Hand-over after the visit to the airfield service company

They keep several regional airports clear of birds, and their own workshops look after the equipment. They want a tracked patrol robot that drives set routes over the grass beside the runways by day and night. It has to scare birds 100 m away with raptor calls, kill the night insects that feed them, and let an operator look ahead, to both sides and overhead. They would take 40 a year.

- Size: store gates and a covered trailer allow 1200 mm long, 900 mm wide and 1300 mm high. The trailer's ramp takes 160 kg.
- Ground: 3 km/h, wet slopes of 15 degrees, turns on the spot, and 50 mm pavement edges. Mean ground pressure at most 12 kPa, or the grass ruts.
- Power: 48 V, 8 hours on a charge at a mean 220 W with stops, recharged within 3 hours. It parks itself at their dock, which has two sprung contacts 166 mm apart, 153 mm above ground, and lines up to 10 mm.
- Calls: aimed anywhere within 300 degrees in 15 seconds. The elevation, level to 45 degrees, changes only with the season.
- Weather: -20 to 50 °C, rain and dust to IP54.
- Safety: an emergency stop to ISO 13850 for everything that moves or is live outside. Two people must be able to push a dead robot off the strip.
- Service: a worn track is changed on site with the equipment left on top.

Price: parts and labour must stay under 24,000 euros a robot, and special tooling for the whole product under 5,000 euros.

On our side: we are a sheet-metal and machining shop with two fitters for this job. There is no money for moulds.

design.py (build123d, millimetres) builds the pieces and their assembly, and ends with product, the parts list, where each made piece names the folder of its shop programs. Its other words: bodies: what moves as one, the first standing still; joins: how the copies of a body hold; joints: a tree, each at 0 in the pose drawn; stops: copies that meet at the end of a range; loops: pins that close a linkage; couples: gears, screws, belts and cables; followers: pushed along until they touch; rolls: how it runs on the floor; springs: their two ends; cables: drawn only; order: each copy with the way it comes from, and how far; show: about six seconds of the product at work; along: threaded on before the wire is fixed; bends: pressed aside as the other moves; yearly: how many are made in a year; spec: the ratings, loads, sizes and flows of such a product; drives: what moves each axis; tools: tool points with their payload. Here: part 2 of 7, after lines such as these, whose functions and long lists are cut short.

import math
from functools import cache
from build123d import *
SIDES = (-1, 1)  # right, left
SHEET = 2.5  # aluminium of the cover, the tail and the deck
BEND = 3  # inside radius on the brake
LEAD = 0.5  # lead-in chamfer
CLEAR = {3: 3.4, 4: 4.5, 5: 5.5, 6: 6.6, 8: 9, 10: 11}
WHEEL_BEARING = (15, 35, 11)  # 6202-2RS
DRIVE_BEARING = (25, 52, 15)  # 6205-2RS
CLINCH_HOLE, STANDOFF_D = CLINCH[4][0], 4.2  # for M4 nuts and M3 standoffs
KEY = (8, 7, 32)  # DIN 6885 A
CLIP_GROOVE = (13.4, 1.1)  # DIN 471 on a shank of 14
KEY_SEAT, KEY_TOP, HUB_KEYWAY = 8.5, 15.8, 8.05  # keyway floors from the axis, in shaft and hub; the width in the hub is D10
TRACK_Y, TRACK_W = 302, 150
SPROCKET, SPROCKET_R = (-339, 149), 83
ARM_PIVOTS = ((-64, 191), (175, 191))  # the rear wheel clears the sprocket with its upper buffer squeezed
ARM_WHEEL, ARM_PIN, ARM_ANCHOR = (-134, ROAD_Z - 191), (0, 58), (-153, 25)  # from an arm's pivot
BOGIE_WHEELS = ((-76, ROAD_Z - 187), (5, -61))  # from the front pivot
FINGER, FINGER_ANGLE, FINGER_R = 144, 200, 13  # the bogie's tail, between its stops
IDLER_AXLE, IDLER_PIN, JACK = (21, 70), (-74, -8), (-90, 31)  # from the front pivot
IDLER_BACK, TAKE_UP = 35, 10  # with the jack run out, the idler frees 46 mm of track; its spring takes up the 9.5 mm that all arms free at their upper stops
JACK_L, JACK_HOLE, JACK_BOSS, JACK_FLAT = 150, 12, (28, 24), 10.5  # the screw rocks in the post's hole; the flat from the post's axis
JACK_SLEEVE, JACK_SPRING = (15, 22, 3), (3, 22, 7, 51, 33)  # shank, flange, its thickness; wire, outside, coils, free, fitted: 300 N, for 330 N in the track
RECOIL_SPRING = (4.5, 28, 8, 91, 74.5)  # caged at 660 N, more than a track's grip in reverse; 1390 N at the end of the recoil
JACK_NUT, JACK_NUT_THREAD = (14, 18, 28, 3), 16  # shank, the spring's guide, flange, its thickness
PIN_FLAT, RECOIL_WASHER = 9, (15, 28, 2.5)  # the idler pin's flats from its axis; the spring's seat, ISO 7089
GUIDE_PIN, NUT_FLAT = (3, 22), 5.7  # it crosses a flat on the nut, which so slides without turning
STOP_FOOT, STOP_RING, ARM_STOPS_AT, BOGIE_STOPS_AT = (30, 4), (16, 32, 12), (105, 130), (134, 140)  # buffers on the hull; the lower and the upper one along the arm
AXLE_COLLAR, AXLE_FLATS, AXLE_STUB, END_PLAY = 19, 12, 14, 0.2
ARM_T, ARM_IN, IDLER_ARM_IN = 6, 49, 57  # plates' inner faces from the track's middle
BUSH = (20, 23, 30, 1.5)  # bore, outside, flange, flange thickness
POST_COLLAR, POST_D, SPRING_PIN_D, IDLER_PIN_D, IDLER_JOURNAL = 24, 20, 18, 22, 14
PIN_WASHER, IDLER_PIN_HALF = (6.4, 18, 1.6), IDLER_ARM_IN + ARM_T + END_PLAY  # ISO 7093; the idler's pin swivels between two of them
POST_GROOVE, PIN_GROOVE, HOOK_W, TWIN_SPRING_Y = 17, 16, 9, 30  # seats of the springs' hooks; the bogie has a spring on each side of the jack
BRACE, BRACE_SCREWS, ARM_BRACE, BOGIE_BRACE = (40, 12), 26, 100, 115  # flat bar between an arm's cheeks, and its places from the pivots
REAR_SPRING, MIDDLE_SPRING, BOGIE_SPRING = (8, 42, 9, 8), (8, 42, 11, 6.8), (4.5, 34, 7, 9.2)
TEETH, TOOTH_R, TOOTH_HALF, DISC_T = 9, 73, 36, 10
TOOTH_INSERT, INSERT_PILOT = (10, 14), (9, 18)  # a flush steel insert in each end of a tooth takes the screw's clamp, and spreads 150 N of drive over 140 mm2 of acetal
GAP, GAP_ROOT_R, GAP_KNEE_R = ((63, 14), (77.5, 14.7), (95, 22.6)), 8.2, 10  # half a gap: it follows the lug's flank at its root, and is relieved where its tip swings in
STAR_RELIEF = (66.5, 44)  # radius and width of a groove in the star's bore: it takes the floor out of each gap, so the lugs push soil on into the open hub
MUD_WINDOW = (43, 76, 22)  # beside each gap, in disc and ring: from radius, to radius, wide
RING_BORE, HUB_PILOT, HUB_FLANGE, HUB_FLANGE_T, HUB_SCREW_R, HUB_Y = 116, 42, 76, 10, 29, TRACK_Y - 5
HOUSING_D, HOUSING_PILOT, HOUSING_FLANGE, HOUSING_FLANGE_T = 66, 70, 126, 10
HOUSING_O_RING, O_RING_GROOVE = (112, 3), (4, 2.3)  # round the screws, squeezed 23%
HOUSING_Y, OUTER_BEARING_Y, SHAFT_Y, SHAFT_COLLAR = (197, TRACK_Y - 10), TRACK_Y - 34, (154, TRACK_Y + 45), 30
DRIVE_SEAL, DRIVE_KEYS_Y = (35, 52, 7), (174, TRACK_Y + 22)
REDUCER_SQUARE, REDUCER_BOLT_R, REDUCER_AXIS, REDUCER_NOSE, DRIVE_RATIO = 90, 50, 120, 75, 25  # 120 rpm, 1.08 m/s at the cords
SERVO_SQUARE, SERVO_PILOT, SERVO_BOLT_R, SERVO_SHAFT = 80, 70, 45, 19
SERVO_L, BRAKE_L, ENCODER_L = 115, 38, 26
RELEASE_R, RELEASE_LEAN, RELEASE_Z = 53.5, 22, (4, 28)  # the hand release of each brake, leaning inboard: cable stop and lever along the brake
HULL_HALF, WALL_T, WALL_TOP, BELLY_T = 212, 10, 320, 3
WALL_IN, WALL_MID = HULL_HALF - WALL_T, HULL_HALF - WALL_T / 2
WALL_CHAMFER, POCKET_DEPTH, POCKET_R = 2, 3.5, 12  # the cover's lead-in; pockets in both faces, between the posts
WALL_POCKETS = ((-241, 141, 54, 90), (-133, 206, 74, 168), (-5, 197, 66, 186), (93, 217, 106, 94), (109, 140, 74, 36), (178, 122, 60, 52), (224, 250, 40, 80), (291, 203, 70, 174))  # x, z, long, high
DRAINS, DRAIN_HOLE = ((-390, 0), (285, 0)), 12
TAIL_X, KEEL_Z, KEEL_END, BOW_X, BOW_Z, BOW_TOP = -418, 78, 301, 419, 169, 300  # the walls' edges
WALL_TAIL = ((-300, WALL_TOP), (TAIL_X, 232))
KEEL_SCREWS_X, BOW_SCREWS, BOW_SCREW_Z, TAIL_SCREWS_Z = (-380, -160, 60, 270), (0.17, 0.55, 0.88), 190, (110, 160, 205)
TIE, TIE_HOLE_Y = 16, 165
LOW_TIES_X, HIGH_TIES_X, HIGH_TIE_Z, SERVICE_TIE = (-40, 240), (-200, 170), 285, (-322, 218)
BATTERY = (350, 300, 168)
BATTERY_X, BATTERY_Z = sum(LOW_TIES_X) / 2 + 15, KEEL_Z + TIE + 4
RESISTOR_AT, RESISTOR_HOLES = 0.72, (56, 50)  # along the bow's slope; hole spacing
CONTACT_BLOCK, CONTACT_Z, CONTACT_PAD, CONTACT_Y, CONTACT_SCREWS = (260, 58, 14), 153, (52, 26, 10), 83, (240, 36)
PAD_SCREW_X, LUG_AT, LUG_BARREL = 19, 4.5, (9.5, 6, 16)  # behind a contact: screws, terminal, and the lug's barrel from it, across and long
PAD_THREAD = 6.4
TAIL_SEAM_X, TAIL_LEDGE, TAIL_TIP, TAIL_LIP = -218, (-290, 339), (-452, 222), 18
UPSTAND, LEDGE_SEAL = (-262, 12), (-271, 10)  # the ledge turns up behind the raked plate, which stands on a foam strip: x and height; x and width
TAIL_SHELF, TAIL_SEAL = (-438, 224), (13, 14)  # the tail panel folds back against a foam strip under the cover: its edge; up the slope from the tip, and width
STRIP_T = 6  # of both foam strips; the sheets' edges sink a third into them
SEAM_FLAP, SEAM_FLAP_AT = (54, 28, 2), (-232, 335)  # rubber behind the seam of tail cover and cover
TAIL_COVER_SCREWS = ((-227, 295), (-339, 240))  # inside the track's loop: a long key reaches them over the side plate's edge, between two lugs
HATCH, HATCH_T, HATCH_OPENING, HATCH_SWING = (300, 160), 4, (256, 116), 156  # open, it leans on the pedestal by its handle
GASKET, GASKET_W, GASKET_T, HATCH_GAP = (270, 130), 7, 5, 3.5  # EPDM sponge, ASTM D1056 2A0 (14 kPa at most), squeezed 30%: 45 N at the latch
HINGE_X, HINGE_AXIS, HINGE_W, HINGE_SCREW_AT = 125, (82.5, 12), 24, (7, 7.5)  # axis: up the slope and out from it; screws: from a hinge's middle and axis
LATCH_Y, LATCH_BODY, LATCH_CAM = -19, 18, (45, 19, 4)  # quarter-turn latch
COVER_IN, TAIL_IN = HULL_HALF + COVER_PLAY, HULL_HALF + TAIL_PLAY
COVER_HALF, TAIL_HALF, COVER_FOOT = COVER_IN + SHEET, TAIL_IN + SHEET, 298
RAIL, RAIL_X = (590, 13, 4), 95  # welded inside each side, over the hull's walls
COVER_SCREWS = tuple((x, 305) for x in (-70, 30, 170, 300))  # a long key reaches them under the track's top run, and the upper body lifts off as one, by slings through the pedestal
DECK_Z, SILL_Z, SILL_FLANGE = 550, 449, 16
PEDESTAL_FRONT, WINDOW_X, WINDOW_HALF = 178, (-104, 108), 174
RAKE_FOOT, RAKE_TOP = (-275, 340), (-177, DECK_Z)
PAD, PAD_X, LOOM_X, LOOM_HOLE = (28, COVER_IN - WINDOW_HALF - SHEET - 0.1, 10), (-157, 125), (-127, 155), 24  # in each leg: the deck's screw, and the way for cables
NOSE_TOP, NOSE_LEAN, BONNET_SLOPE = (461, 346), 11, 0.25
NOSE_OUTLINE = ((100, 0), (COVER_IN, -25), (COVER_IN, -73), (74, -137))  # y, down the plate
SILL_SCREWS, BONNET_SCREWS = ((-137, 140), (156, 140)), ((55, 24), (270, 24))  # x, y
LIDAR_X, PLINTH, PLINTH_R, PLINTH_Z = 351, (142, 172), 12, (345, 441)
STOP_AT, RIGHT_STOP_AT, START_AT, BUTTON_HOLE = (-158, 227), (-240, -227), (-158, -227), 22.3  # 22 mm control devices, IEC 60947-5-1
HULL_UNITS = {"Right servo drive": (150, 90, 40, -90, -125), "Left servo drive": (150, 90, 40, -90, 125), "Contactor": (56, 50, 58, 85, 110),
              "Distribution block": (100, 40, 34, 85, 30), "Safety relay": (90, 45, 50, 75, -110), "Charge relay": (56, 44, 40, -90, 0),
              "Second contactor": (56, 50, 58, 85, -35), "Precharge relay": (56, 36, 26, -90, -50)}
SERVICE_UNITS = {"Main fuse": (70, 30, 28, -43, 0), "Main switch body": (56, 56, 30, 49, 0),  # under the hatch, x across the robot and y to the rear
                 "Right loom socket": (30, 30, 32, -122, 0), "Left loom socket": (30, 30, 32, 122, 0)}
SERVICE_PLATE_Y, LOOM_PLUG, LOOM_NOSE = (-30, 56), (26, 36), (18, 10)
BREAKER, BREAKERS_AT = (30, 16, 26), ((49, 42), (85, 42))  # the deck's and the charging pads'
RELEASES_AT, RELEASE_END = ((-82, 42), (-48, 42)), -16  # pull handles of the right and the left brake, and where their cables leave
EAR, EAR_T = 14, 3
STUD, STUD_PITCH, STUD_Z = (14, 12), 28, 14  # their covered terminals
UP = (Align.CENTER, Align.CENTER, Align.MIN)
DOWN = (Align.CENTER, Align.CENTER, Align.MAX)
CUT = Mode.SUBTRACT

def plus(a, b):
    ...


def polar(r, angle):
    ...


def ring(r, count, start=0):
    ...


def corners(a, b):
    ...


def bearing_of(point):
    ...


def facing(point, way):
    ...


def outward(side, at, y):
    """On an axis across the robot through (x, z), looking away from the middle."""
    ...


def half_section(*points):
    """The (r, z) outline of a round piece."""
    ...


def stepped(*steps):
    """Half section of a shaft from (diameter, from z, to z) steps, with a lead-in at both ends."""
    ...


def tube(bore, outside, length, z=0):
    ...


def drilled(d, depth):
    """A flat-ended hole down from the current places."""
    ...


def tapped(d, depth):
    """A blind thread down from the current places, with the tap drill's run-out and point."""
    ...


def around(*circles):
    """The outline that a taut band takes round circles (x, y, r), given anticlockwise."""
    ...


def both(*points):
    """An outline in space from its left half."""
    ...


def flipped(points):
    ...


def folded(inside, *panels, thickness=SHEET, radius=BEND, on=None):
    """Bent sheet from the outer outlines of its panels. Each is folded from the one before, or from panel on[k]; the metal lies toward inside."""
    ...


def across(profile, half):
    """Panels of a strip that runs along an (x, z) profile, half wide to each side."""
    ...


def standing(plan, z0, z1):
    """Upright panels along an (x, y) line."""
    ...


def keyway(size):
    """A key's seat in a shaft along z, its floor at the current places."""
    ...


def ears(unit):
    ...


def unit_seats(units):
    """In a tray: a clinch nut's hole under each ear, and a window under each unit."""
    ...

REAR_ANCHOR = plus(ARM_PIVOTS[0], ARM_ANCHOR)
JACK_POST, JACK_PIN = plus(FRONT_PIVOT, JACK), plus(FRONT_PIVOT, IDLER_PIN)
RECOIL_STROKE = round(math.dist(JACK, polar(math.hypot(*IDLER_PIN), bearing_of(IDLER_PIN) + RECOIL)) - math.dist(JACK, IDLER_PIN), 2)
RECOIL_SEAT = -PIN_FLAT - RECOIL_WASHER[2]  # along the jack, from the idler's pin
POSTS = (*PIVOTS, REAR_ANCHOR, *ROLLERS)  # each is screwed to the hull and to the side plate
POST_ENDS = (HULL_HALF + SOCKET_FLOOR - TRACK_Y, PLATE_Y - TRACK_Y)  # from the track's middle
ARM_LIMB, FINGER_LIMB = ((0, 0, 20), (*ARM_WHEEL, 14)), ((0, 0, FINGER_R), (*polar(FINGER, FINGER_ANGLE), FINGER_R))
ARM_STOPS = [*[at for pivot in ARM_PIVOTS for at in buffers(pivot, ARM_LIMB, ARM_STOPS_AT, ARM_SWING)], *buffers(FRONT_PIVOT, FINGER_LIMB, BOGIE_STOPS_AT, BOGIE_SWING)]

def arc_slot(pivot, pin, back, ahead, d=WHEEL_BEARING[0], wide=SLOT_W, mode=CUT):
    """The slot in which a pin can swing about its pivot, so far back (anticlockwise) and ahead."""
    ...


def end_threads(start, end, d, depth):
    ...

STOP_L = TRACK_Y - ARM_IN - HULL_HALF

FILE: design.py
def make_stop_post():
    """Carries a buffer ring beside an arm's inner cheek."""
    (foot, thick), seat, shoulder = STOP_FOOT, STOP_RING[0] / 2 - 0.02, STOP_L - STOP_RING[2]
    with BuildPart() as post:
        revolve(half_section((0, 0), (foot / 2 - LEAD, 0), (foot / 2, LEAD), (foot / 2, thick), (seat + 2, 3 * thick), (seat + 2, shoulder), (seat, shoulder),
                             (seat, STOP_L - LEAD), (seat - LEAD, STOP_L), (0, STOP_L)), Axis.Z)
        with Locations(Rot(180, 0, 0)):
            tapped(8, 17)
    return post.part


def grooved(d, start, end, *grooves):
    """Steps of a shaft with grooves, each as (middle, width)."""
    edges = [start, *[z + s * wide / 2 for z, wide in sorted(grooves) for s in SIDES], end]
    return [(POST_GROOVE if k % 2 else d, a, b) for k, (a, b) in enumerate(zip(edges, edges[1:]))]


def make_pivot_post():
    collar, journal = ARM_IN - BUSH[3] - END_PLAY, BUSH[0] - 0.06
    hooks, reliefs = [(k * TWIN_SPRING_Y, HOOK_W) for k in (-1, 0, 1)], [(s * TWIN_SPRING_Y / 2, TWIN_SPRING_Y / 2) for s in SIDES]
    with BuildPart() as post:
        revolve(stepped((journal, POST_ENDS[0], -collar), *grooved(POST_COLLAR, -collar, collar, *hooks, *reliefs), (journal, collar, POST_ENDS[1])), Axis.Z)
        end_threads(*POST_ENDS, 10, 23)
    return post.part


def make_spring_post():
    with BuildPart() as post:
        revolve(stepped(*grooved(POST_D - 0.06, *POST_ENDS, (0, HOOK_W))), Axis.Z)
        end_threads(*POST_ENDS, 10, 23)
    return post.part


def make_jack_post():
    """Lies between the bogie's cheeks. The jack bears on its flat, and the bogie's springs hook into its grooves."""
    boss, half = JACK_BOSS[0], JACK_BOSS[1] / 2
    with BuildPart() as post:
        revolve(stepped(*grooved(POST_D, -ARM_IN, -half, (-TWIN_SPRING_Y, HOOK_W)), (boss, -half, half), *grooved(POST_D, half, ARM_IN, (TWIN_SPRING_Y, HOOK_W))), Axis.Z)
        end_threads(-ARM_IN, ARM_IN, 8, 17)
        with Locations((JACK_FLAT + boss / 2, 0, 0)):
            Box(boss, boss, 2 * half, mode=CUT)
        with Locations(Rot(0, 90, 0)):
            Hole(JACK_HOLE / 2)
    return post.part


def make_jack_sleeve():
    """The track is tight when the screw has drawn it down to the post; more pull then goes to the recoil spring."""
    (shank, flange, thick), long = JACK_SLEEVE, JACK_SPRING[4]
    with BuildPart() as sleeve:
        revolve(half_section((0, -thick), (flange / 2, -thick), (flange / 2, 0), (shank / 2, 0), (shank / 2, long - LEAD), (shank / 2 - LEAD, long), (0, long)), Axis.Z)
        Hole(8.2 / 2)
    return sleeve.part


def plain_spring(wire, outside, coils, free, fitted):
    return tube(outside - 2 * wire, outside, fitted)


def make_jack_spring():
    return plain_spring(*JACK_SPRING)


def make_recoil_spring():
    return plain_spring(*RECOIL_SPRING)


def make_jack_nut():
    """Slides in the idler's pin, z from its axis, and cages the recoil spring between flange and circlip; its shoulder ends the recoil."""
    (shank, guide, flange, thick), (groove, wide), journal = JACK_NUT, CLIP_GROOVE, JACK_NUT[0] - 0.08
    shoulder, seat, top = RECOIL_SEAT - RECOIL_STROKE, RECOIL_SEAT - RECOIL_SPRING[4], PIN_FLAT + 3
    near, far = PIN_FLAT + 1 - wide, PIN_FLAT + 1
    with BuildPart() as nut:
        revolve(stepped((flange, seat - thick, seat), (guide, seat, shoulder), (journal, shoulder, near), (groove, near, far), (journal, far, top)), Axis.Z)
        Hole(8 / 2)
        with Locations((0, 0, top - JACK_NUT_THREAD)):
            drilled(CLEAR[8], top - seat + thick)
        with Locations((0, NUT_FLAT, GUIDE_PIN[0])):
            Box(shank, shank, RECOIL_STROKE + 2 * GUIDE_PIN[0], align=(Align.CENTER, Align.MIN, Align.MAX), mode=CUT)
    return nut.part


def make_spring_pin():
    with BuildPart() as pin:
        revolve(stepped((SPRING_PIN_D, -ARM_IN, -HOOK_W / 2), (PIN_GROOVE, -HOOK_W / 2, HOOK_W / 2), (SPRING_PIN_D, HOOK_W / 2, ARM_IN)), Axis.Z)
        end_threads(-ARM_IN, ARM_IN, 6, 12)
    return pin.part


GUIDE_PIN_Z = NUT_FLAT + GUIDE_PIN[0] / 2 + 0.1


def make_idler_pin():
    """Carries the jack's nut, and swivels in the idler arm's cheeks."""
    journal, shoulder, boss, half, neck = IDLER_JOURNAL - 0.05, IDLER_ARM_IN - END_PLAY, JACK_BOSS[0], JACK_NUT[2] / 2, 45
    steps = [(boss, -half, half)]
    for d, end in ((POST_GROOVE, neck), (IDLER_PIN_D, shoulder), (journal, IDLER_PIN_HALF)):
        steps = [(d, -end, steps[0][1]), *steps, (d, steps[-1][2], end)]
    with BuildPart() as pin:
        revolve(stepped(*steps), Axis.Z)
        end_threads(-IDLER_PIN_HALF, IDLER_PIN_HALF, 6, 17)
        with Locations(*[(s * (PIN_FLAT + boss / 2), 0, 0) for s in SIDES]):
            Box(boss, boss, 2 * half, mode=CUT)
        with Locations(Rot(0, 90, 0)):
            Hole(JACK_NUT[0] / 2)
        with Locations(Pos(0, 0, GUIDE_PIN_Z) * Rot(90, 0, 0)):
            Hole(GUIDE_PIN[0] / 2)
    return pin.part


def make_arm_brace():
    """Makes a rigid fork of an arm's two cheeks, against the side forces of a turn on the spot."""
    with BuildPart() as brace:
        Box(*BRACE, 2 * ARM_IN)
        with Locations(*[facing((i * BRACE_SCREWS / 2, 0, k * ARM_IN), (0, 0, k)) for i in SIDES for k in SIDES]):
            tapped(6, 12)
    return brace.part


def brace_on(angle, along):
    """Middle, angle and screws of a brace on a line from the pivot."""
    return polar(along, angle), angle, [polar(along + s * BRACE_SCREWS / 2, angle) for s in SIDES]


BRACES = (*[brace_on(bearing_of(ARM_WHEEL), ARM_BRACE)] * 2, brace_on(FINGER_ANGLE, BOGIE_BRACE))


def swing_plate(limbs, wheels, holes):
    """One cheek of a swing arm, about its pivot: bush seat, two-flat axle holes, and round holes as (place, diameter)."""
    with BuildSketch() as axle_hole:
        Circle(WHEEL_BEARING[0] / 2 + 0.1)
        Rectangle(AXLE_COLLAR, AXLE_FLATS + 0.2, mode=Mode.INTERSECT)
    with BuildPart() as plate:
        with BuildSketch():
            add([around(*limb) for limb in limbs])
            Circle(BUSH[1] / 2, mode=CUT)
            with Locations(*[Location((*wheel, 0), bearing_of(wheel) + 90) for wheel in wheels]):
                add(axle_hole.sketch, mode=CUT)
            for at, d in holes:
                with Locations(at):
                    Circle(d / 2, mode=CUT)
        extrude(amount=ARM_T)
    return plate.part


def make_trailing_arm():
    return swing_plate([ARM_LIMB, ((0, 0, 19), (*ARM_PIN, 11))], [ARM_WHEEL], [(at, CLEAR[6]) for at in (ARM_PIN, *BRACES[0][2])])


def make_bogie_plate():
    blank = swing_plate([((0, 0, 20), (*JACK, 16), *[(*wheel, 14) for wheel in BOGIE_WHEELS]), FINGER_LIMB], BOGIE_WHEELS,
                        [(JACK, CLEAR[8]), *[(at, CLEAR[6]) for at in BRACES[2][2]]])
    with BuildPart() as plate:
        add(blank)
        with BuildSketch():
            arc_slot((0, 0), IDLER_PIN, IDLER_BACK, TAKE_UP, IDLER_PIN_D, IDLER_PIN_D + 2, Mode.ADD)
        extrude(amount=ARM_T, mode=CUT)
    return plate.part


def make_idler_arm():
    return swing_plate([((0, 0, 19), (*IDLER_AXLE, 17), (*IDLER_PIN, 14))], [IDLER_AXLE], [(IDLER_PIN, IDLER_JOURNAL)])


def make_arm_bush():
    bore, outside, flange, thick = BUSH
    with BuildPart() as bush:
        revolve(half_section((bore / 2, -thick), (flange / 2, -thick), (flange / 2, 0), (outside / 2, 0), (outside / 2, ARM_T), (bore / 2, ARM_T)), Axis.Z)
    return bush.part


def spring_ends(anchor, pin, pin_d, wire):
    """(x, z) of the wire at the tips of a tension spring's two hooks."""
    angle = bearing_of((pin[0] - anchor[0], pin[1] - anchor[1]))
    return plus(anchor, polar(-(POST_GROOVE + wire) / 2, angle)), plus(pin, polar((pin_d + wire) / 2, angle))


SPRING_PINS = [plus(pivot, ARM_PIN) for pivot in ARM_PIVOTS]
SPRING_ENDS = {"Rear spring": spring_ends(REAR_ANCHOR, SPRING_PINS[0], PIN_GROOVE, REAR_SPRING[0]), "Middle spring": spring_ends(ARM_PIVOTS[0], SPRING_PINS[1], PIN_GROOVE, MIDDLE_SPRING[0]),
               "Bogie spring": spring_ends(ARM_PIVOTS[1], JACK_POST, POST_GROOVE, BOGIE_SPRING[0])}
SPRINGS_Y = {"Rear spring": [TRACK_Y], "Middle spring": [TRACK_Y], "Bogie spring": [TRACK_Y + s * TWIN_SPRING_Y for s in SIDES]}


def hooked_spring(wire, outside, length):
    """The length is to the middle of the hooks' wire."""
    r = (outside - wire) / 2
    with BuildPart() as spring:
        add(Pos(0, 0, 2 * r - wire / 2) * tube(outside - 2 * wire, outside, length - 4 * r + wire))
        for z, turn in ((r, 1), (length - r, -1)):
            with BuildSketch(Plane.XY.offset(z)) as root:
                with Locations((-r, 0)):
                    Circle(wire / 2 - 0.01)
            revolve(root.sketch, Axis((0, 0, z), (0, -turn, 0)), 200)
            extrude(root.sketch, turn * r)
        Cylinder(outside, length, align=UP, mode=Mode.INTERSECT)
    return spring.part


def make_rear_spring():
    return hooked_spring(*REAR_SPRING[:2], math.dist(*SPRING_ENDS["Rear spring"]))


def make_middle_spring():
    return hooked_spring(*MIDDLE_SPRING[:2], math.dist(*SPRING_ENDS["Middle spring"]))


def make_bogie_spring():
    return hooked_spring(*BOGIE_SPRING[:2], math.dist(*SPRING_ENDS["Bogie spring"]))


# ================================================================ Track drive; on the sprocket's axis, z is the distance from the robot's middle

DISC_Y = TRACK_Y + TOOTH_HALF
SLEEVE_Y = OUTER_BEARING_Y + DRIVE_BEARING[2]
TOOTH_ENDS = [facing((*p, s * TOOTH_HALF), (0, 0, s)) for s in SIDES for p in ring(TOOTH_R, TEETH)]


def mud_windows():
    inner, outer, wide = MUD_WINDOW
    with PolarLocations((inner + outer) / 2, TEETH, 180 / TEETH):
        SlotOverall(outer - inner, wide, mode=CUT)


def make_sprocket_disc():
    with BuildPart() as disc:
        with BuildSketch():
            Circle(SPROCKET_R)
            Circle(HUB_PILOT / 2 + 0.15, mode=CUT)
            with Locations(*ring(TOOTH_R, TEETH), *ring(HUB_SCREW_R, 6)):
                Circle(CLEAR[6] / 2, mode=CUT)
            mud_windows()
        extrude(amount=DISC_T)
    return disc.part


def make_sprocket_ring():
    with BuildPart() as rim:
        with BuildSketch() as outline:
            Circle(SPROCKET_R)
            Circle(RING_BORE / 2, mode=CUT)
            with PolarLocations(TOOTH_R, TEETH):
                Circle(CLEAR[6] / 2, mode=CUT)
            mud_windows()
            fillet([v for v in outline.vertices() if abs(math.hypot(v.X, v.Y) - RING_BORE / 2) < 0.01 and abs(v.Y) > 0.01], 2)
        extrude(amount=DISC_T)
    return rim.part


def tooth_gap():
    with BuildSketch() as gap:
        Polygon(*[(x, -y) for x, y in GAP], *GAP[::-1], align=None)
        for (x, _), radius in zip(GAP, (GAP_ROOT_R, GAP_KNEE_R)):
            fillet(gap.vertices().filter_by_position(Axis.X, x - 0.01, x + 0.01), radius)
    return gap.sketch


def make_sprocket_star():
    gap = tooth_gap()
    with BuildPart() as star:
        with BuildSketch():
            Circle(SPROCKET_R)
            Circle(RING_BORE / 2 - 3, mode=CUT)
            with PolarLocations(0, TEETH, 180 / TEETH):
                add(gap, mode=CUT)
        extrude(amount=TOOTH_HALF, both=True)
        Cylinder(*STAR_RELIEF, mode=CUT)
        with Locations(*TOOTH_ENDS):
            drilled(*INSERT_PILOT)
    return star.part


def make_sprocket_hub():
    flange, end, bore = DISC_Y - HUB_FLANGE_T - HUB_Y, DISC_Y + DISC_T - HUB_Y, DRIVE_BEARING[0]
    with BuildPart() as hub:
        revolve(stepped((HUB_PILOT, 0, flange), (HUB_FLANGE, flange, flange + HUB_FLANGE_T), (HUB_PILOT, flange + HUB_FLANGE_T, end)), Axis.Z)
        Hole(bore / 2 + 0.015)
        Box(KEY_TOP, HUB_KEYWAY, end, align=(Align.MIN, Align.CENTER, Align.MIN), mode=CUT)
        with PolarLocations(HUB_SCREW_R, 6):
            Hole(6 / 2)
    return hub.part


def make_hub_washer():
    return tube(CLEAR[10], 38, ARM_T)


def make_seal_sleeve():
    bore, outside, long = DRIVE_BEARING[0] / 2 + 0.015, DRIVE_SEAL[0] / 2, HUB_Y - SLEEVE_Y
    with BuildPart() as sleeve:
        revolve(half_section((bore, 0), (outside - 1, 0), (outside, 2), (outside, long - 2), (outside - 1, long), (bore, long)), Axis.Z)
    return sleeve.part


def make_drive_shaft():
    """Its journals are k6."""
    d, groove, collar = DRIVE_BEARING[0] + 0.01, HOUSING_Y[0], HOUSING_Y[0] + DRIVE_BEARING[2] + END_PLAY
    steps = [(d, SHAFT_Y[0], groove - 1.3), (23.9, groove - 1.3, groove), (d, groove, collar), (SHAFT_COLLAR, collar, OUTER_BEARING_Y), (d, OUTER_BEARING_Y, SHAFT_Y[1])]
    with BuildPart() as shaft:
        revolve(stepped(*[(size, a - SHAFT_Y[0], b - SHAFT_Y[0]) for size, a, b in steps]), Axis.Z)
        with Locations(*[(KEY_SEAT, 0, y - SHAFT_Y[0]) for y in DRIVE_KEYS_Y]):
            keyway(KEY)
        with Locations((0, 0, SHAFT_Y[1] - SHAFT_Y[0])):
            tapped(10, 21)
    return shaft.part


def make_bearing_housing():
    """z = 0 on the hull wall's outer face."""
    start, end, seat = HOUSING_Y[0] - HULL_HALF, HOUSING_Y[1] - HULL_HALF, (DRIVE_BEARING[1] - 0.02) / 2
    inner, outer = start + DRIVE_BEARING[2], OUTER_BEARING_Y - HULL_HALF
    with BuildPart() as housing:
        revolve(half_section((seat + LEAD, start), (HOUSING_PILOT / 2 - 1, start), (HOUSING_PILOT / 2 - 0.02, start + 1), (HOUSING_PILOT / 2 - 0.02, 0), (HOUSING_FLANGE / 2, 0),
                             (HOUSING_FLANGE / 2, HOUSING_FLANGE_T), (HOUSING_D / 2 + 4, HOUSING_FLANGE_T), (HOUSING_D / 2, HOUSING_FLANGE_T + 4), (HOUSING_D / 2, end - 1), (HOUSING_D / 2 - 1, end),
                             (seat + LEAD, end), (seat, end - LEAD), (seat, outer), (seat - 4, outer), (seat - 4, inner), (seat, inner), (seat, start + LEAD)), Axis.Z)
        add(tube(HOUSING_O_RING[0], HOUSING_O_RING[0] + 2 * O_RING_GROOVE[0], O_RING_GROOVE[1]), mode=CUT)
        with PolarLocations(REDUCER_BOLT_R, 4, 45):
            Hole(CLEAR[8] / 2)
    return housing.part


# The reducer and the servo motor: z = 0 on the hull wall's inner face, the motor along +x.
MOTOR_AXIS = Plane((REDUCER_NOSE, 0, -REDUCER_AXIS), x_dir=(0, 1, 0), z_dir=(1, 0, 0))


def make_reducer_case():
    with BuildPart() as case:
        Box(REDUCER_SQUARE, REDUCER_SQUARE, 18, align=DOWN)
        with Locations((0, 0, -REDUCER_AXIS)):
            Box(REDUCER_SQUARE, REDUCER_SQUARE, REDUCER_SQUARE)
        chamfer(case.edges().filter_by(Axis.Z), 3)
        Cylinder(REDUCER_SQUARE / 2 - 3, REDUCER_AXIS, align=DOWN)
        with Locations(MOTOR_AXIS):
            Box(SERVO_SQUARE, SERVO_SQUARE, REDUCER_NOSE - REDUCER_SQUARE / 2, align=DOWN)
            drilled(SERVO_PILOT, 4)
            drilled(32.2, REDUCER_NOSE + 15)
            with PolarLocations(SERVO_BOLT_R, 4, 45):
                drilled(5, 14)
        drilled(HOUSING_PILOT, WALL_IN - HOUSING_Y[0] + 3)
        drilled(42.2, REDUCER_AXIS)
        with PolarLocations(REDUCER_BOLT_R, 4, 45):
            drilled(8, 18)
    return case.part


def make_reducer_output():
    with BuildPart() as output:
        with Locations((0, 0, -9)):
            Cylinder(21, REDUCER_AXIS - 25.3, align=DOWN)
        drilled(DRIVE_BEARING[0] - 0.01, WALL_IN - SHAFT_Y[0] + 3)
        Box(KEY_TOP, KEY[0], WALL_IN - SHAFT_Y[0], align=(Align.MIN, Align.CENTER, Align.MAX), mode=CUT)
    return output.part


def make_reducer_input():
    with BuildPart() as hub:
        with Locations(MOTOR_AXIS.offset(-6)):
            Cylinder(16, REDUCER_NOSE + 8, align=DOWN)
            drilled(SERVO_SHAFT, 31)
    return hub.part


def make_servo_stator():
    with BuildPart() as stator:
        Box(SERVO_SQUARE, SERVO_SQUARE, SERVO_L, align=UP)
        with Locations((0, 0, 8)):
            with PolarLocations(SERVO_BOLT_R + 7, 4, 45):
                Box(26, 26, SERVO_L, align=UP, mode=CUT)
        Cylinder(SERVO_PILOT / 2, 3, align=DOWN)
        with PolarLocations(SERVO_BOLT_R, 4, 45):
            Hole(CLEAR[5] / 2)
        Hole(SERVO_SHAFT / 2 + 0.05)
        with Locations((0, 0, 20)):
            Cylinder(22.5, SERVO_L - 20, align=UP, mode=CUT)
    return stator.part


def make_servo_rotor():
    with BuildPart() as rotor:
        revolve(stepped((SERVO_SHAFT, -35, 21), (44, 21, SERVO_L - 1), (12, SERVO_L - 1, SERVO_L + BRAKE_L + 12)), Axis.Z)
    return rotor.part


def make_servo_brake():
    with BuildPart() as brake:
        add(tube(12.1, SERVO_SQUARE - 4, BRAKE_L, SERVO_L))
        with Locations(*[(RELEASE_R + 5, 0, SERVO_L + z) for z in RELEASE_Z]):
            Box(24, 12, 4, align=(Align.MAX, Align.CENTER, Align.MIN))
        with Locations((RELEASE_R, 0, SERVO_L + RELEASE_Z[0] + 4)):
            drilled(4.2, 4)
    return brake.part


def make_servo_encoder():
    with BuildPart() as encoder:
        with Locations((0, 0, SERVO_L + BRAKE_L)):
            Cylinder(32, ENCODER_L, align=UP)
            Cylinder(6.05, 13, align=UP, mode=CUT)
        fillet(encoder.edges().sort_by(Axis.Z)[-1], 4)
    return encoder.part


# ================================================================ Hull

BOW_ANGLE = bearing_of((BOW_X - KEEL_END, BOW_Z - KEEL_Z))
BOW_OUT = Vector(math.sin(math.radians(BOW_ANGLE)), 0, -math.cos(math.radians(BOW_ANGLE)))
TAIL_ANGLE = bearing_of((TAIL_LEDGE[0] - TAIL_TIP[0], TAIL_LEDGE[1] - TAIL_TIP[1]))
HATCH_PLANE = Plane(((TAIL_LEDGE[0] + TAIL_TIP[0]) / 2, 0, (TAIL_LEDGE[1] + TAIL_TIP[1]) / 2), x_dir=(0, -1, 0), z_dir=(-math.sin(math.radians(TAIL_ANGLE)), 0, math.cos(math.radians(TAIL_ANGLE))))
TAIL_PLANE = Plane((TAIL_X, 0, 0), x_dir=(0, -1, 0), z_dir=(-1, 0, 0))
TIES = [*[(x, BATTERY_Z - TIE / 2) for x in LOW_TIES_X], *[(x, HIGH_TIE_Z) for x in HIGH_TIES_X], SERVICE_TIE, (TAIL_X + TIE / 2, BATTERY_Z - TIE / 2)]
HULL_TRAY_Z = HIGH_TIE_Z + TIE / 2 + SHEET
TAIL_SCREWS = [(s * WALL_MID, z) for s in SIDES for z in TAIL_SCREWS_Z]
LID_LEAF_SCREWS, FRAME_LEAF_SCREWS = [[(s * HINGE_X + k * HINGE_SCREW_AT[0], HINGE_AXIS[0] + leaf * HINGE_SCREW_AT[1]) for s in SIDES for k in SIDES] for leaf in SIDES]
TAIL_TIE_SCREWS = [(s * TIE_HOLE_Y, TIES[-1][1]) for s in SIDES]


def on_bow(part, y=0):
    return Vector(KEEL_END + part * (BOW_X - KEEL_END), y, KEEL_Z + part * (BOW_Z - KEEL_Z))


def belly_screws(y):
    """Where the belly's screws enter a wall's edge, looking out."""
    return [*[facing((x, y, KEEL_Z), (0, 0, -1)) for x in KEEL_SCREWS_X], *[facing(on_bow(part, y), BOW_OUT) for part in BOW_SCREWS], facing((BOW_X, y, BOW_SCREW_Z), (1, 0, 0))]


RESISTOR_PLANE = Plane(on_bow(RESISTOR_AT), x_dir=on_bow(1) - on_bow(0), z_dir=-BOW_OUT)

def wall_blank():
    """Drawn in x and z about its middle plane."""
    with BuildPart() as wall:
        with BuildSketch(Plane.XZ) as outline:
            Polygon((TAIL_X, KEEL_Z), (KEEL_END, KEEL_Z), (BOW_X, BOW_Z), (BOW_X, WALL_TOP), *WALL_TAIL, align=None)
            fillet(outline.vertices(), 2 * BEND)
            for places, d in ((POSTS, CLEAR[10]), (TIES + ARM_STOPS, CLEAR[8]), ([plus(SPROCKET, p) for p in ring(REDUCER_BOLT_R, 4, 45)], CLEAR[8]),
                              ([SPROCKET], HOUSING_PILOT + 0.4), (COVER_SCREWS + TAIL_COVER_SCREWS, 6)):
                with Locations(*places):
                    Circle(d / 2, mode=CUT)
        extrude(amount=WALL_T / 2, both=True)
    return wall.part


def make_hull_wall():
    blank = wall_blank()
    with BuildPart() as wall:
        add(blank)
        for s in SIDES:
            with BuildSketch(Plane.XZ.offset(s * WALL_T / 2)):
                for x, z, long, high in WALL_POCKETS:
                    with Locations((x, z)):
                        RectangleRounded(long, high, POCKET_R)
            extrude(amount=-s * POCKET_DEPTH, mode=CUT)
        with BuildSketch(Plane.YZ):
            with Locations(*[(s * WALL_T / 2, WALL_TOP) for s in SIDES]):
                RegularPolygon(WALL_CHAMFER, 4)
        extrude(amount=BOW_X, both=True, mode=CUT)
        with Locations(*belly_screws(0), *[facing((TAIL_X, 0, z), (-1, 0, 0)) for z in TAIL_SCREWS_Z]):
            tapped(5, 11)
    return wall.part


def make_belly():
    keel, bow = (BELLY_T * math.tan(math.radians(a / 2)) for a in (BOW_ANGLE, 90 - BOW_ANGLE))
    profile = [(TAIL_X, KEEL_Z - BELLY_T), (KEEL_END + keel, KEEL_Z - BELLY_T), (BOW_X + BELLY_T, BOW_Z - bow), (BOW_X + BELLY_T, BOW_TOP)]
    with BuildPart() as belly:
        add(folded((0, 0, BOW_Z), *across(profile, HULL_HALF), thickness=BELLY_T))
        with Locations(*belly_screws(-WALL_MID), *belly_screws(WALL_MID)):
            Hole(CLEAR[5] / 2, 2 * BELLY_T)
        with Locations(RESISTOR_PLANE):
            with Locations(*corners(*RESISTOR_HOLES)):
                Hole(CLEAR[4] / 2, 2 * BELLY_T)
        with Locations(*[(*p, KEEL_Z) for p in DRAINS]):
            drilled(DRAIN_HOLE, BELLY_T)
    return belly.part


def make_drain_valve():
    """A grommet whose lips let water out and none in; they are drawn open."""
    r = DRAIN_HOLE / 2
    with BuildPart() as valve:
        revolve(half_section((0.5, -8), (1.5, -8), (r - 1, -1.5), (r + 2, -1.5), (r + 2, 0), (r, 0), (r, BELLY_T), (r + 2, BELLY_T), (r + 2, BELLY_T + 1), (r - 2, BELLY_T + 1), (r - 2, -1.5)), Axis.Z)
    return valve.part


def make_hull_tie():
    with BuildPart() as tie:
        Box(TIE, 2 * WALL_IN, TIE)
        with Locations(*[facing((0, s * WALL_IN, 0), (0, s, 0)) for s in SIDES]):
            tapped(8, 17)
        with Locations(*[(0, s * TIE_HOLE_Y) for s in SIDES]):
            Hole(6 / 2)
    return tie.part


BATTERY_SCREWS = [(x, s * TIE_HOLE_Y) for x in LOW_TIES_X for s in SIDES]
HULL_TRAY_SCREWS = [(x, s * TIE_HOLE_Y) for x in HIGH_TIES_X for s in SIDES]
SERVICE_Z = SERVICE_TIE[1] + TIE / 2 + SHEET
# Plus and minus on the back; the sockets for charging and for CAN on top.
BATTERY_TERMINALS = [*[facing((BATTERY_X - BATTERY[0] / 2 - STUD[1], y, SERVICE_Z + STUD_Z), (-1, 0, 0)) for y in (-32, 36)], *[Pos(215, y, BATTERY_Z + BATTERY[2] + STUD[1]) for y in (0, -40)]]


def make_battery():
    long, wide, high = BATTERY
    with BuildPart() as battery:
        Box(long, wide, high, align=UP)
        fillet(battery.edges().filter_by(Axis.Z), 10)
        Box(long - 20, 2 * TIE_HOLE_Y + 24, 4, align=UP)
        with Locations(*[(x - BATTERY_X, y) for x, y in BATTERY_SCREWS]):
            Hole(CLEAR[6] / 2)
        with Locations(*[Pos(-BATTERY_X, 0, -BATTERY_Z) * at for at in BATTERY_TERMINALS]):
            Cylinder(9, STUD[1], align=DOWN)
    return battery.part


def make_hull_tray():
    with BuildPart() as tray:
        with BuildSketch():
            with Locations((sum(HIGH_TIES_X) / 2, 0)):
                RectangleRounded(HIGH_TIES_X[1] - HIGH_TIES_X[0] + 30, 2 * TIE_HOLE_Y + 30, 8)
            with Locations(*HULL_TRAY_SCREWS):
                Circle(CLEAR[6] / 2, mode=CUT)
            unit_seats(HULL_UNITS)
        extrude(amount=-SHEET)
    return tray.part


def make_service_plate():
    with BuildPart() as plate:
        with BuildSketch():
            with Locations((0, sum(SERVICE_PLATE_Y) / 2)):
                RectangleRounded(2 * TIE_HOLE_Y + 30, SERVICE_PLATE_Y[1] - SERVICE_PLATE_Y[0], 8)
            with Locations(*BREAKERS_AT, *RELEASES_AT):
                Circle(12.3 / 2, mode=CUT)
            with GridLocations(2 * TIE_HOLE_Y, 0, 2, 1):
                Circle(CLEAR[6] / 2, mode=CUT)
            with Locations(*[p for unit in SERVICE_UNITS.values() for p in service_ears(unit)]):
                Circle(CLINCH_HOLE / 2, mode=CUT)
        extrude(amount=-SHEET)
    return plate.part


def service_ears(unit):
    """To either side of the tie that carries the plate."""
    return [(x, y + s * 16) for s, (x, y) in zip(SIDES, ears(unit))]


def make_service_unit(unit):
    """A fuse holder or switch on a foot, with two covered studs on its front."""
    long, wide, high = unit[:3]
    with BuildPart() as case:
        Box(long, wide, high, align=UP)
        fillet(case.edges().filter_by(Axis.Z), 3)
        Box(long + 2 * EAR, 46, EAR_T, align=UP)
        with Locations(*service_ears((*unit[:3], 0, 0))):
            Hole(CLEAR[4] / 2)
        with Locations(*[facing((s * STUD_PITCH / 2, -wide / 2, STUD_Z), (0, -1, 0)) for s in SIDES]):
            Cylinder(STUD[0] / 2, STUD[1], align=UP)
    return case.part


def loom_mouth(unit):
    return facing((0, unit[1] / 2, unit[2] / 2 + 1), (0, 1, 0))


def make_loom_socket(unit):
    """A round socket in its box, on a foot; it looks to the rear."""
    long, wide, high = unit[:3]
    with BuildPart() as case:
        Box(long, wide, high, align=UP)
        fillet(case.edges().filter_by(Axis.Z), 2)
        Box(long + 2 * EAR, 46, EAR_T, align=UP)
        with Locations(*service_ears((*unit[:3], 0, 0))):
            Hole(CLEAR[4] / 2)
        with Locations(loom_mouth(unit)):
            drilled(*LOOM_NOSE)
    return case.part


def make_loom_plug():
    with BuildPart() as body:
        revolve(stepped((LOOM_NOSE[0], 1 - LOOM_NOSE[1], 0), (LOOM_PLUG[0], 0, LOOM_PLUG[1])), Axis.Z)
    return body.part


def make_breaker():
    with BuildPart() as breaker:
        Box(*BREAKER, align=DOWN)
        revolve(stepped((12, -1, 10), (7, 10, 16)), Axis.Z)
    return breaker.part


def make_release_handle():
    """Pulled up and turned, it holds its brake off, so that a dead robot can be pushed, or towed by a strap round its pedestal."""
    with BuildPart() as handle:
        revolve(stepped((7, RELEASE_END, -10), (12, -10, 0), (17, 0, 4), (8, 4, 14), (24, 14, 22)), Axis.Z)
    return handle.part


def make_switch_knob():
    with BuildPart() as knob:
        Cylinder(20, 4, align=UP)
        with BuildSketch(Plane.XY.offset(4)):
            SlotOverall(38, 12)
        extrude(amount=14)
    return knob.part


def make_brake_resistor():
    with BuildPart() as resistor:
        Box(RESISTOR_HOLES[0] + 12, RESISTOR_HOLES[1] + 12, 4, align=UP)
        Box(RESISTOR_HOLES[0] - 12, RESISTOR_HOLES[1] + 50, 24, align=UP)
        with Locations(*corners(*RESISTOR_HOLES)):
            Hole(4 / 2)
    return resistor.part


def make_tail_panel():
    half, foot, (edge, top) = HULL_HALF - 0.2, KEEL_Z - BELLY_T, TAIL_SHELF
    strip = lambda a, b: [(-half, *a), (half, *a), (half, *b), (-half, *b)]
    with BuildPart() as panel:
        add(folded((0, foot, 9), strip((foot, 0), (top, 0)), strip((top, 0), (top, TAIL_X - edge))))
        with BuildSketch():
            for places, d in ((TAIL_SCREWS, CLEAR[5]), (TAIL_TIE_SCREWS, CLEAR[6]), ([plus((0, CONTACT_Z), p) for p in corners(*CONTACT_SCREWS)], CLEAR[4])):
                with Locations(*places):
                    Circle(d / 2)
            with Locations(*[(s * CONTACT_Y, CONTACT_Z) for s in SIDES]):
                SlotOverall(CONTACT_PAD[0] + 4, CONTACT_PAD[1])
        extrude(amount=SHEET, mode=CUT)
    return panel.part


def make_contact_block():
    long, wide, thick = CONTACT_BLOCK
    with BuildPart() as block:
        with BuildSketch():
            RectangleRounded(long, wide, 4)
        extrude(amount=thick)
        with BuildSketch(Plane.XY.offset(thick)):
            with GridLocations(2 * CONTACT_Y, 0, 2, 1):
                RectangleRounded(CONTACT_PAD[0] + 0.4, CONTACT_PAD[1] + 0.4, 4.5)
        extrude(amount=-CONTACT_PAD[2], mode=CUT)
        with GridLocations(2 * CONTACT_Y, 0, 2, 1):
            Hole(CONTACT_PAD[1] / 2 - 2)  # the lug lies on the brass
            with GridLocations(2 * PAD_SCREW_X, 0, 2, 1):
                Hole(CLEAR[4] / 2)
        with Locations(*[facing((*p, 0), (0, 0, -1)) for p in corners(*CONTACT_SCREWS)]):
            tapped(4, 10.8)
    return block.part


def make_contact_pad():
    with BuildPart() as pad:
        with BuildSketch():
            RectangleRounded(*CONTACT_PAD[:2], 4.5)
        extrude(amount=CONTACT_PAD[2])
        with Locations(facing((LUG_AT, 0, 0), (0, 0, -1))):
            tapped(5, PAD_THREAD)
        with Locations(*[facing((s * PAD_SCREW_X, 0, 0), (0, 0, -1)) for s in SIDES]):
            tapped(4, PAD_THREAD)
    return pad.part


def make_cable_lug():
    away, d, long = LUG_BARREL
    with BuildPart() as lug:
        with BuildSketch():
            add(around((0, 0, 4.75), (away, 0, d / 2 + 0.2)))
            Circle(5.3 / 2, mode=CUT)
        extrude(amount=1)
        with Locations((away, 0)):
            Cylinder(d / 2, long, align=UP)
    return lug.part


LEDGE_HALF = HULL_HALF


def make_tail_cover():
    """Its corner seams and bend reliefs are filled with sealant."""
    (x0, z0), (x1, z1), between = TAIL_LEDGE, TAIL_TIP, TAIL_IN - BEND - 0.5
    cheek = [(x, TAIL_HALF, z) for x, z in ((TAIL_SEAM_X - 1, z0), TAIL_LEDGE, TAIL_TIP, (x1, z1 - TAIL_LIP), (TAIL_X + 10, z1 - TAIL_LIP), (TAIL_X + 40, z1), (x0 - 38, z1 + 8),
                                            (x0, COVER_FOOT - 14), (TAIL_SEAM_X - 1, COVER_FOOT - 14))]
    ledge = both(*[(x, y, z0) for x, y in ((UPSTAND[0], LEDGE_HALF), (x0 + 5, LEDGE_HALF), (x0 + 5, between), (x0, between))])
    upstand, lip = across([(UPSTAND[0], z0), (UPSTAND[0], z0 + UPSTAND[1])], LEDGE_HALF), across([TAIL_TIP, (x1, z1 - TAIL_LIP)], between)
    with BuildPart() as cover:
        add(folded((0, 0, 0), *across([TAIL_LEDGE, TAIL_TIP], TAIL_HALF), ledge, *lip, cheek, flipped(cheek), *upstand, on=(0, 0, 0, 0, 1)))
        with BuildSketch(HATCH_PLANE):
            RectangleRounded(*HATCH_OPENING, 10)
            with Locations(*FRAME_LEAF_SCREWS):
                Circle(CLEAR[3] / 2)
        extrude(amount=-SHEET, mode=CUT)
        with Locations(*[outward(1, at, 0) for at in TAIL_COVER_SCREWS]):
            Hole(CLEAR[6] / 2, 2 * TAIL_HALF)
    return cover.part


def strip_of(long, wide, thick):
    with BuildPart() as strip:
        with BuildSketch():
            RectangleRounded(long, wide, 1)
        extrude(amount=thick)
    return strip.part


def make_ledge_seal():
    return strip_of(LEDGE_SEAL[1], 2 * COVER_IN, STRIP_T)


def make_tail_seal():
    return strip_of(2 * (TAIL_IN - BEND), TAIL_SEAL[1], STRIP_T)


def make_seam_flap():
    return strip_of(*SEAM_FLAP)


def make_hatch_gasket():
    with BuildPart() as gasket:
        with BuildSketch():
            RectangleRounded(*GASKET, 10 + GASKET_W)
            RectangleRounded(GASKET[0] - 2 * GASKET_W, GASKET[1] - 2 * GASKET_W, 10, mode=CUT)
        extrude(amount=GASKET_T)
    return gasket.part


HANDLE_SCREWS = [(s * 18, 32 - HATCH[1] / 2) for s in SIDES]


def make_hatch():
    with BuildPart() as hatch:
        with BuildSketch():
            RectangleRounded(*HATCH, 6)
            for places, d in ((HANDLE_SCREWS, CLEAR[4]), (LID_LEAF_SCREWS, CLEAR[3]), ([(0, LATCH_Y)], BUTTON_HOLE)):
                with Locations(*places):
                    Circle(d / 2, mode=CUT)
        extrude(amount=HATCH_T)
    return hatch.part


# A hinge's leaves are drawn about its pin, which lies along x.
LEAF_FEET = (HATCH_GAP + HATCH_T - HINGE_AXIS[1], -HINGE_AXIS[1])
LEAF_THREADS = [[(k * HINGE_SCREW_AT[0], leaf * HINGE_SCREW_AT[1]) for k in SIDES] for leaf in SIDES]


def make_lid_leaf():
    with BuildPart() as leaf:
        with Locations((0, -3.8, LEAF_FEET[0])):
            Box(HINGE_W, 11, 6, align=(Align.CENTER, Align.MAX, Align.MIN))
        with Locations((0, 0, -3)):
            Box(10, 4, 4, align=(Align.CENTER, Align.MAX, Align.MIN))
        Cylinder(3.5, 10, rotation=(0, 90, 0))
        Cylinder(1.53, 10, rotation=(0, 90, 0), mode=CUT)
        with Locations(*[facing((*p, LEAF_FEET[0]), (0, 0, -1)) for p in LEAF_THREADS[0]]):
            drilled(3, 5)
    return leaf.part


def make_frame_leaf():
    with BuildPart() as leaf:
        Box(HINGE_W, 13, HINGE_AXIS[1], align=(Align.CENTER, Align.MIN, Align.MAX))
        Cylinder(3.5, HINGE_W, rotation=(0, 90, 0))
        Cylinder(3.8, 10.2, rotation=(0, 90, 0), mode=CUT)
        Cylinder(1.5, HINGE_W, rotation=(0, 90, 0))
        with Locations(*[facing((*p, LEAF_FEET[1]), (0, 0, -1)) for p in LEAF_THREADS[1]]):
            drilled(3, 7)
    return leaf.part


# The latch: z from the hatch's outer face. Shut, its cam points down the slope and lies under the cover.
CAM_Z, CAM_STOP = -LATCH_BODY - 0.1, (9, 2.6)


def make_latch_housing():
    with BuildPart() as housing:
        revolve(half_section((7.05, -LATCH_BODY), (10.5, -LATCH_BODY), (10.5, -14), (11, -14), (11, 0), (14, 0), (14, 3), (12.5, 4.5), (9.1, 4.5), (9.1, 1.5), (7.05, 1.5)), Axis.Z)
        with BuildSketch(Plane.XY.offset(-LATCH_BODY)):
            SlotArc(Edge.make_circle(CAM_STOP[0], start_angle=270, end_angle=360), CAM_STOP[1] + 0.06)
        extrude(amount=2.5, mode=CUT)
    return housing.part


def make_latch_insert():
    with BuildPart() as insert:
        revolve(stepped((14, CAM_Z, 1.5), (18, 1.5, 4.3)), Axis.Z)
        with Locations((0, 0, CAM_Z)):
            Box(8, 8, LATCH_CAM[2] - 0.2, align=DOWN)
        with Locations((0, 0, 4.3)):
            Box(2, 14, 2, align=DOWN, mode=CUT)
        with Locations(facing((0, 0, CAM_Z - LATCH_CAM[2]), (0, 0, -1))):
            drilled(6, 10)
    return insert.part


def make_latch_cam():
    (long, wide, thick), grip = LATCH_CAM, -HATCH_T - HATCH_GAP - SHEET
    with BuildPart() as cam:
        with BuildSketch(Plane.YZ):
            Polygon((10, CAM_Z), (-20, CAM_Z), (-30, grip), (-long, grip), (-long, grip - thick), (-31.6, grip - thick), (-21.6, CAM_Z - thick), (10, CAM_Z - thick), align=None)
        extrude(amount=wide / 2, both=True)
        with Locations(*[Pos(s * wide / 2, -long, grip - 2.5) * Rot(0, s * 20, 0) for s in SIDES]):
            Box(wide, 40, thick, align=UP, mode=CUT)  # ramps, which draw the hatch down
        with Locations((0, 0, CAM_Z)):
            Box(8.05, 8.05, thick, align=DOWN, mode=CUT)
        with Locations((0, -CAM_STOP[0], CAM_Z)):
            Cylinder(CAM_STOP[1] / 2, 2, align=UP)
    return cam.part


def make_hatch_handle():
    y = HANDLE_SCREWS[0][1]
    with BuildPart() as handle:
        with BuildSketch(Plane.YZ):
            Polygon((y - 24, 0), (y + 14, 0), (y + 14, 6), (y - 8, 24), (y - 32, 24), (y - 32, 16), (y - 24, 14), align=None)
        extrude(amount=28, both=True)
        with Locations(*[facing((*p, 0), (0, 0, -1)) for p in HANDLE_SCREWS]):
            drilled(4, 9)
    return handle.part


# ================================================================ Cover, nose and pedestal: one weldment, its seams ground flush

NOSE_OUT = Vector(math.cos(math.radians(NOSE_LEAN)), 0, math.sin(math.radians(NOSE_LEAN)))
NOSE_FACE = Plane((NOSE_TOP[0], 0, NOSE_TOP[1]), x_dir=(0, 1, 0), z_dir=NOSE_OUT)
NOSE_BACK = NOSE_FACE.offset(-SHEET)
RAKE = Vector(RAKE_TOP[0] - RAKE_FOOT[0], 0, RAKE_TOP[1] - RAKE_FOOT[1])
RAKE_PLANE = Plane((RAKE_FOOT[0], 0, RAKE_FOOT[1]), x_dir=(0, 1, 0), z_dir=Vector(0, 1, 0).cross(RAKE))
PAD_Y = (WINDOW_HALF + SHEET + COVER_IN) / 2
PAD_SCREWS = [(x, s * PAD_Y) for x in PAD_X for s in SIDES]
LOOM_HOLES = [(x, s * PAD_Y) for x in LOOM_X for s in SIDES]


def on_nose(y, down):
    return NOSE_BACK.from_local_coords((y, down, 0))


def bonnet_line(y, down):
    """From the nose plate back to the pedestal."""
    front = on_nose(y, down)
    return front, front + Vector(-1, 0, BONNET_SLOPE) * (front.X - PEDESTAL_FRONT - SHEET * BONNET_SLOPE)


def chin_line(y, down):
    """From the nose plate back to the bow, where a slit below the hull's rim drains the nose."""
    front = on_nose(y, down)
    return front, front - NOSE_OUT * ((front.X - BOW_X - BELLY_T - 1) / NOSE_OUT.X)


def ruled(line, edges):
    return [[*line(*a), *line(*b)[::-1]] for a, b in zip(edges, edges[1:])]


def behind_rake(z):
    """x of the raked plate's inner face."""
    return RAKE_FOOT[0] + ((z - RAKE_FOOT[1]) * RAKE.X + SHEET * RAKE.length) / RAKE.Z


def bonnet_screws(side):
    (ridge, _), (edge, rear) = (bonnet_line(side * y, down) for y, down in NOSE_OUTLINE[:2])
    back, inboard = (rear - edge).normalized(), (ridge - edge).normalized()
    return [facing(edge + back * along + inboard * within, back.cross(inboard) * side) for along, within in BONNET_SCREWS]


SILL_SCREW_PLACES, BONNET_SCREW_PLACES = [(x, s * y) for s in SIDES for x, y in SILL_SCREWS], [at for s in SIDES for at in bonnet_screws(s)]


def make_tie_mount():
    with BuildPart() as mount:
        Box(10, 10, 11, align=UP)
        with Locations((0, 0, 8.5)):
            Box(10, 5.5, 2, mode=CUT)
        Cylinder(3 / 2, 7.5, align=UP, mode=CUT)
    return mount.part


def chin_window(side):
    (a, _), (b, back) = (chin_line(side * y, down) for y, down in NOSE_OUTLINE[2:])
    normal = (b - a).cross(back - b).normalized()
    return Plane(a + (b - a) * 0.3 - NOSE_OUT * 27, x_dir=b - a, z_dir=normal * math.copysign(1, -normal.Z))


def make_cover_side():
    shoulder, chin = bonnet_line(*NOSE_OUTLINE[1]), chin_line(*NOSE_OUTLINE[2])
    nose = [(p.X, p.Z) for p in (*chin[::-1], shoulder[0])]
    with BuildPart() as side:
        with BuildSketch():
            Polygon((TAIL_SEAM_X, COVER_FOOT), (BOW_X - 34, COVER_FOOT), (BOW_X - 14, nose[0][1]), *nose, (PEDESTAL_FRONT, shoulder[1].Z), (PEDESTAL_FRONT, DECK_Z),
                    (WINDOW_X[1], DECK_Z), (WINDOW_X[1], SILL_Z), (WINDOW_X[0], SILL_Z), (WINDOW_X[0], DECK_Z), RAKE_TOP, RAKE_FOOT, (TAIL_SEAM_X, RAKE_FOOT[1]), align=None)
            with Locations(*COVER_SCREWS):
                Circle(CLEAR[6] / 2, mode=CUT)
        extrude(amount=SHEET)
    return side.part


def make_cover_rail():
    return strip_of(*RAIL)


def leg_plate(high, sill):
    with BuildPart() as plate:
        with BuildSketch():
            Rectangle(2 * COVER_IN, high, align=(Align.CENTER, Align.MIN))
            with Locations((0, sill)):
                Rectangle(2 * WINDOW_HALF, high, align=(Align.CENTER, Align.MIN), mode=CUT)
        extrude(amount=SHEET)
    return plate.part


FRONT_PLATE_Z = 380
REAR_PLATE_START = 4.5


def make_pedestal_front():
    return leg_plate(DECK_Z - FRONT_PLATE_Z, SILL_Z - FRONT_PLATE_Z)


def make_pedestal_rear():
    return leg_plate(RAKE.length - REAR_PLATE_START, (SILL_Z - RAKE_FOOT[1]) * RAKE.length / RAKE.Z - REAR_PLATE_START)


def make_sill():
    """Its rear edge folds down against the raked plate."""
    rear, low = behind_rake(SILL_Z), SILL_Z - SILL_FLANGE
    half = [(PEDESTAL_FRONT - SHEET, WINDOW_HALF), (WINDOW_X[1], WINDOW_HALF), (WINDOW_X[1], COVER_IN), (WINDOW_X[0], COVER_IN), (WINDOW_X[0], WINDOW_HALF), (rear, WINDOW_HALF)]
    with BuildPart() as sill:
        add(folded((0, 0, 0), both(*[(*p, SILL_Z) for p in half]), *across([(rear, SILL_Z), (behind_rake(low), low)], WINDOW_HALF)))
        with Locations(*[(*p, SILL_Z) for p in SILL_SCREW_PLACES]):
            drilled(CLEAR[3], SHEET)
    return sill.part


LINER_H = DECK_Z - SILL_Z + SHEET


def make_front_liner():
    """The two inner faces of a front leg; its corner is the origin."""
    with BuildPart() as liner:
        add(folded((9, 9, 0), *standing([(0, COVER_IN - WINDOW_HALF), (0, 0), (PEDESTAL_FRONT - SHEET - WINDOW_X[1], 0)], -LINER_H / 2, LINER_H / 2)))
    return liner.part


def make_left_rear_liner():
    x, low = WINDOW_X[0], SILL_Z - SHEET
    with BuildPart() as liner:
        add(folded((x - 9, COVER_IN, low), [(x, WINDOW_HALF, low), (behind_rake(low), WINDOW_HALF, low), (behind_rake(DECK_Z), WINDOW_HALF, DECK_Z), (x, WINDOW_HALF, DECK_Z)],
                   *standing([(x, WINDOW_HALF), (x, COVER_IN)], low, DECK_Z)))
    return liner.part


def make_right_rear_liner():
    return mirror(make_left_rear_liner(), Plane.XZ)


def make_leg_pad():
    with BuildPart() as pad:
        with BuildSketch():
            RectangleRounded(*PAD[:2], BEND + 1)
            Circle(8 / 2, mode=CUT)
        extrude(amount=-PAD[2])
    return pad.part


def make_bonnet():
    (ridge, top), (edge, low) = NOSE_OUTLINE[:2]
    front, stretch = on_nose(0, top), math.hypot(1, BONNET_SLOPE)
    plinth = Plane(front + Vector(-1, 0, BONNET_SLOPE) * (front.X - LIDAR_X - SHEET * BONNET_SLOPE / 2), x_dir=(1, 0, -BONNET_SLOPE), z_dir=(BONNET_SLOPE, 0, 1))
    with BuildPart() as bonnet:
        add(folded((0, 0, 0), *ruled(bonnet_line, [(-edge, low), (-ridge, top), (ridge, top), (edge, low)])))
        with BuildSketch(plinth):
            RectangleRounded(PLINTH[0] * stretch + SHEET * BONNET_SLOPE + 0.2, PLINTH[1] + 0.2, PLINTH_R)
        extrude(amount=-SHEET, mode=CUT)
        with Locations(*BONNET_SCREW_PLACES):
            drilled(CLEAR[3], SHEET)
    return bonnet.part
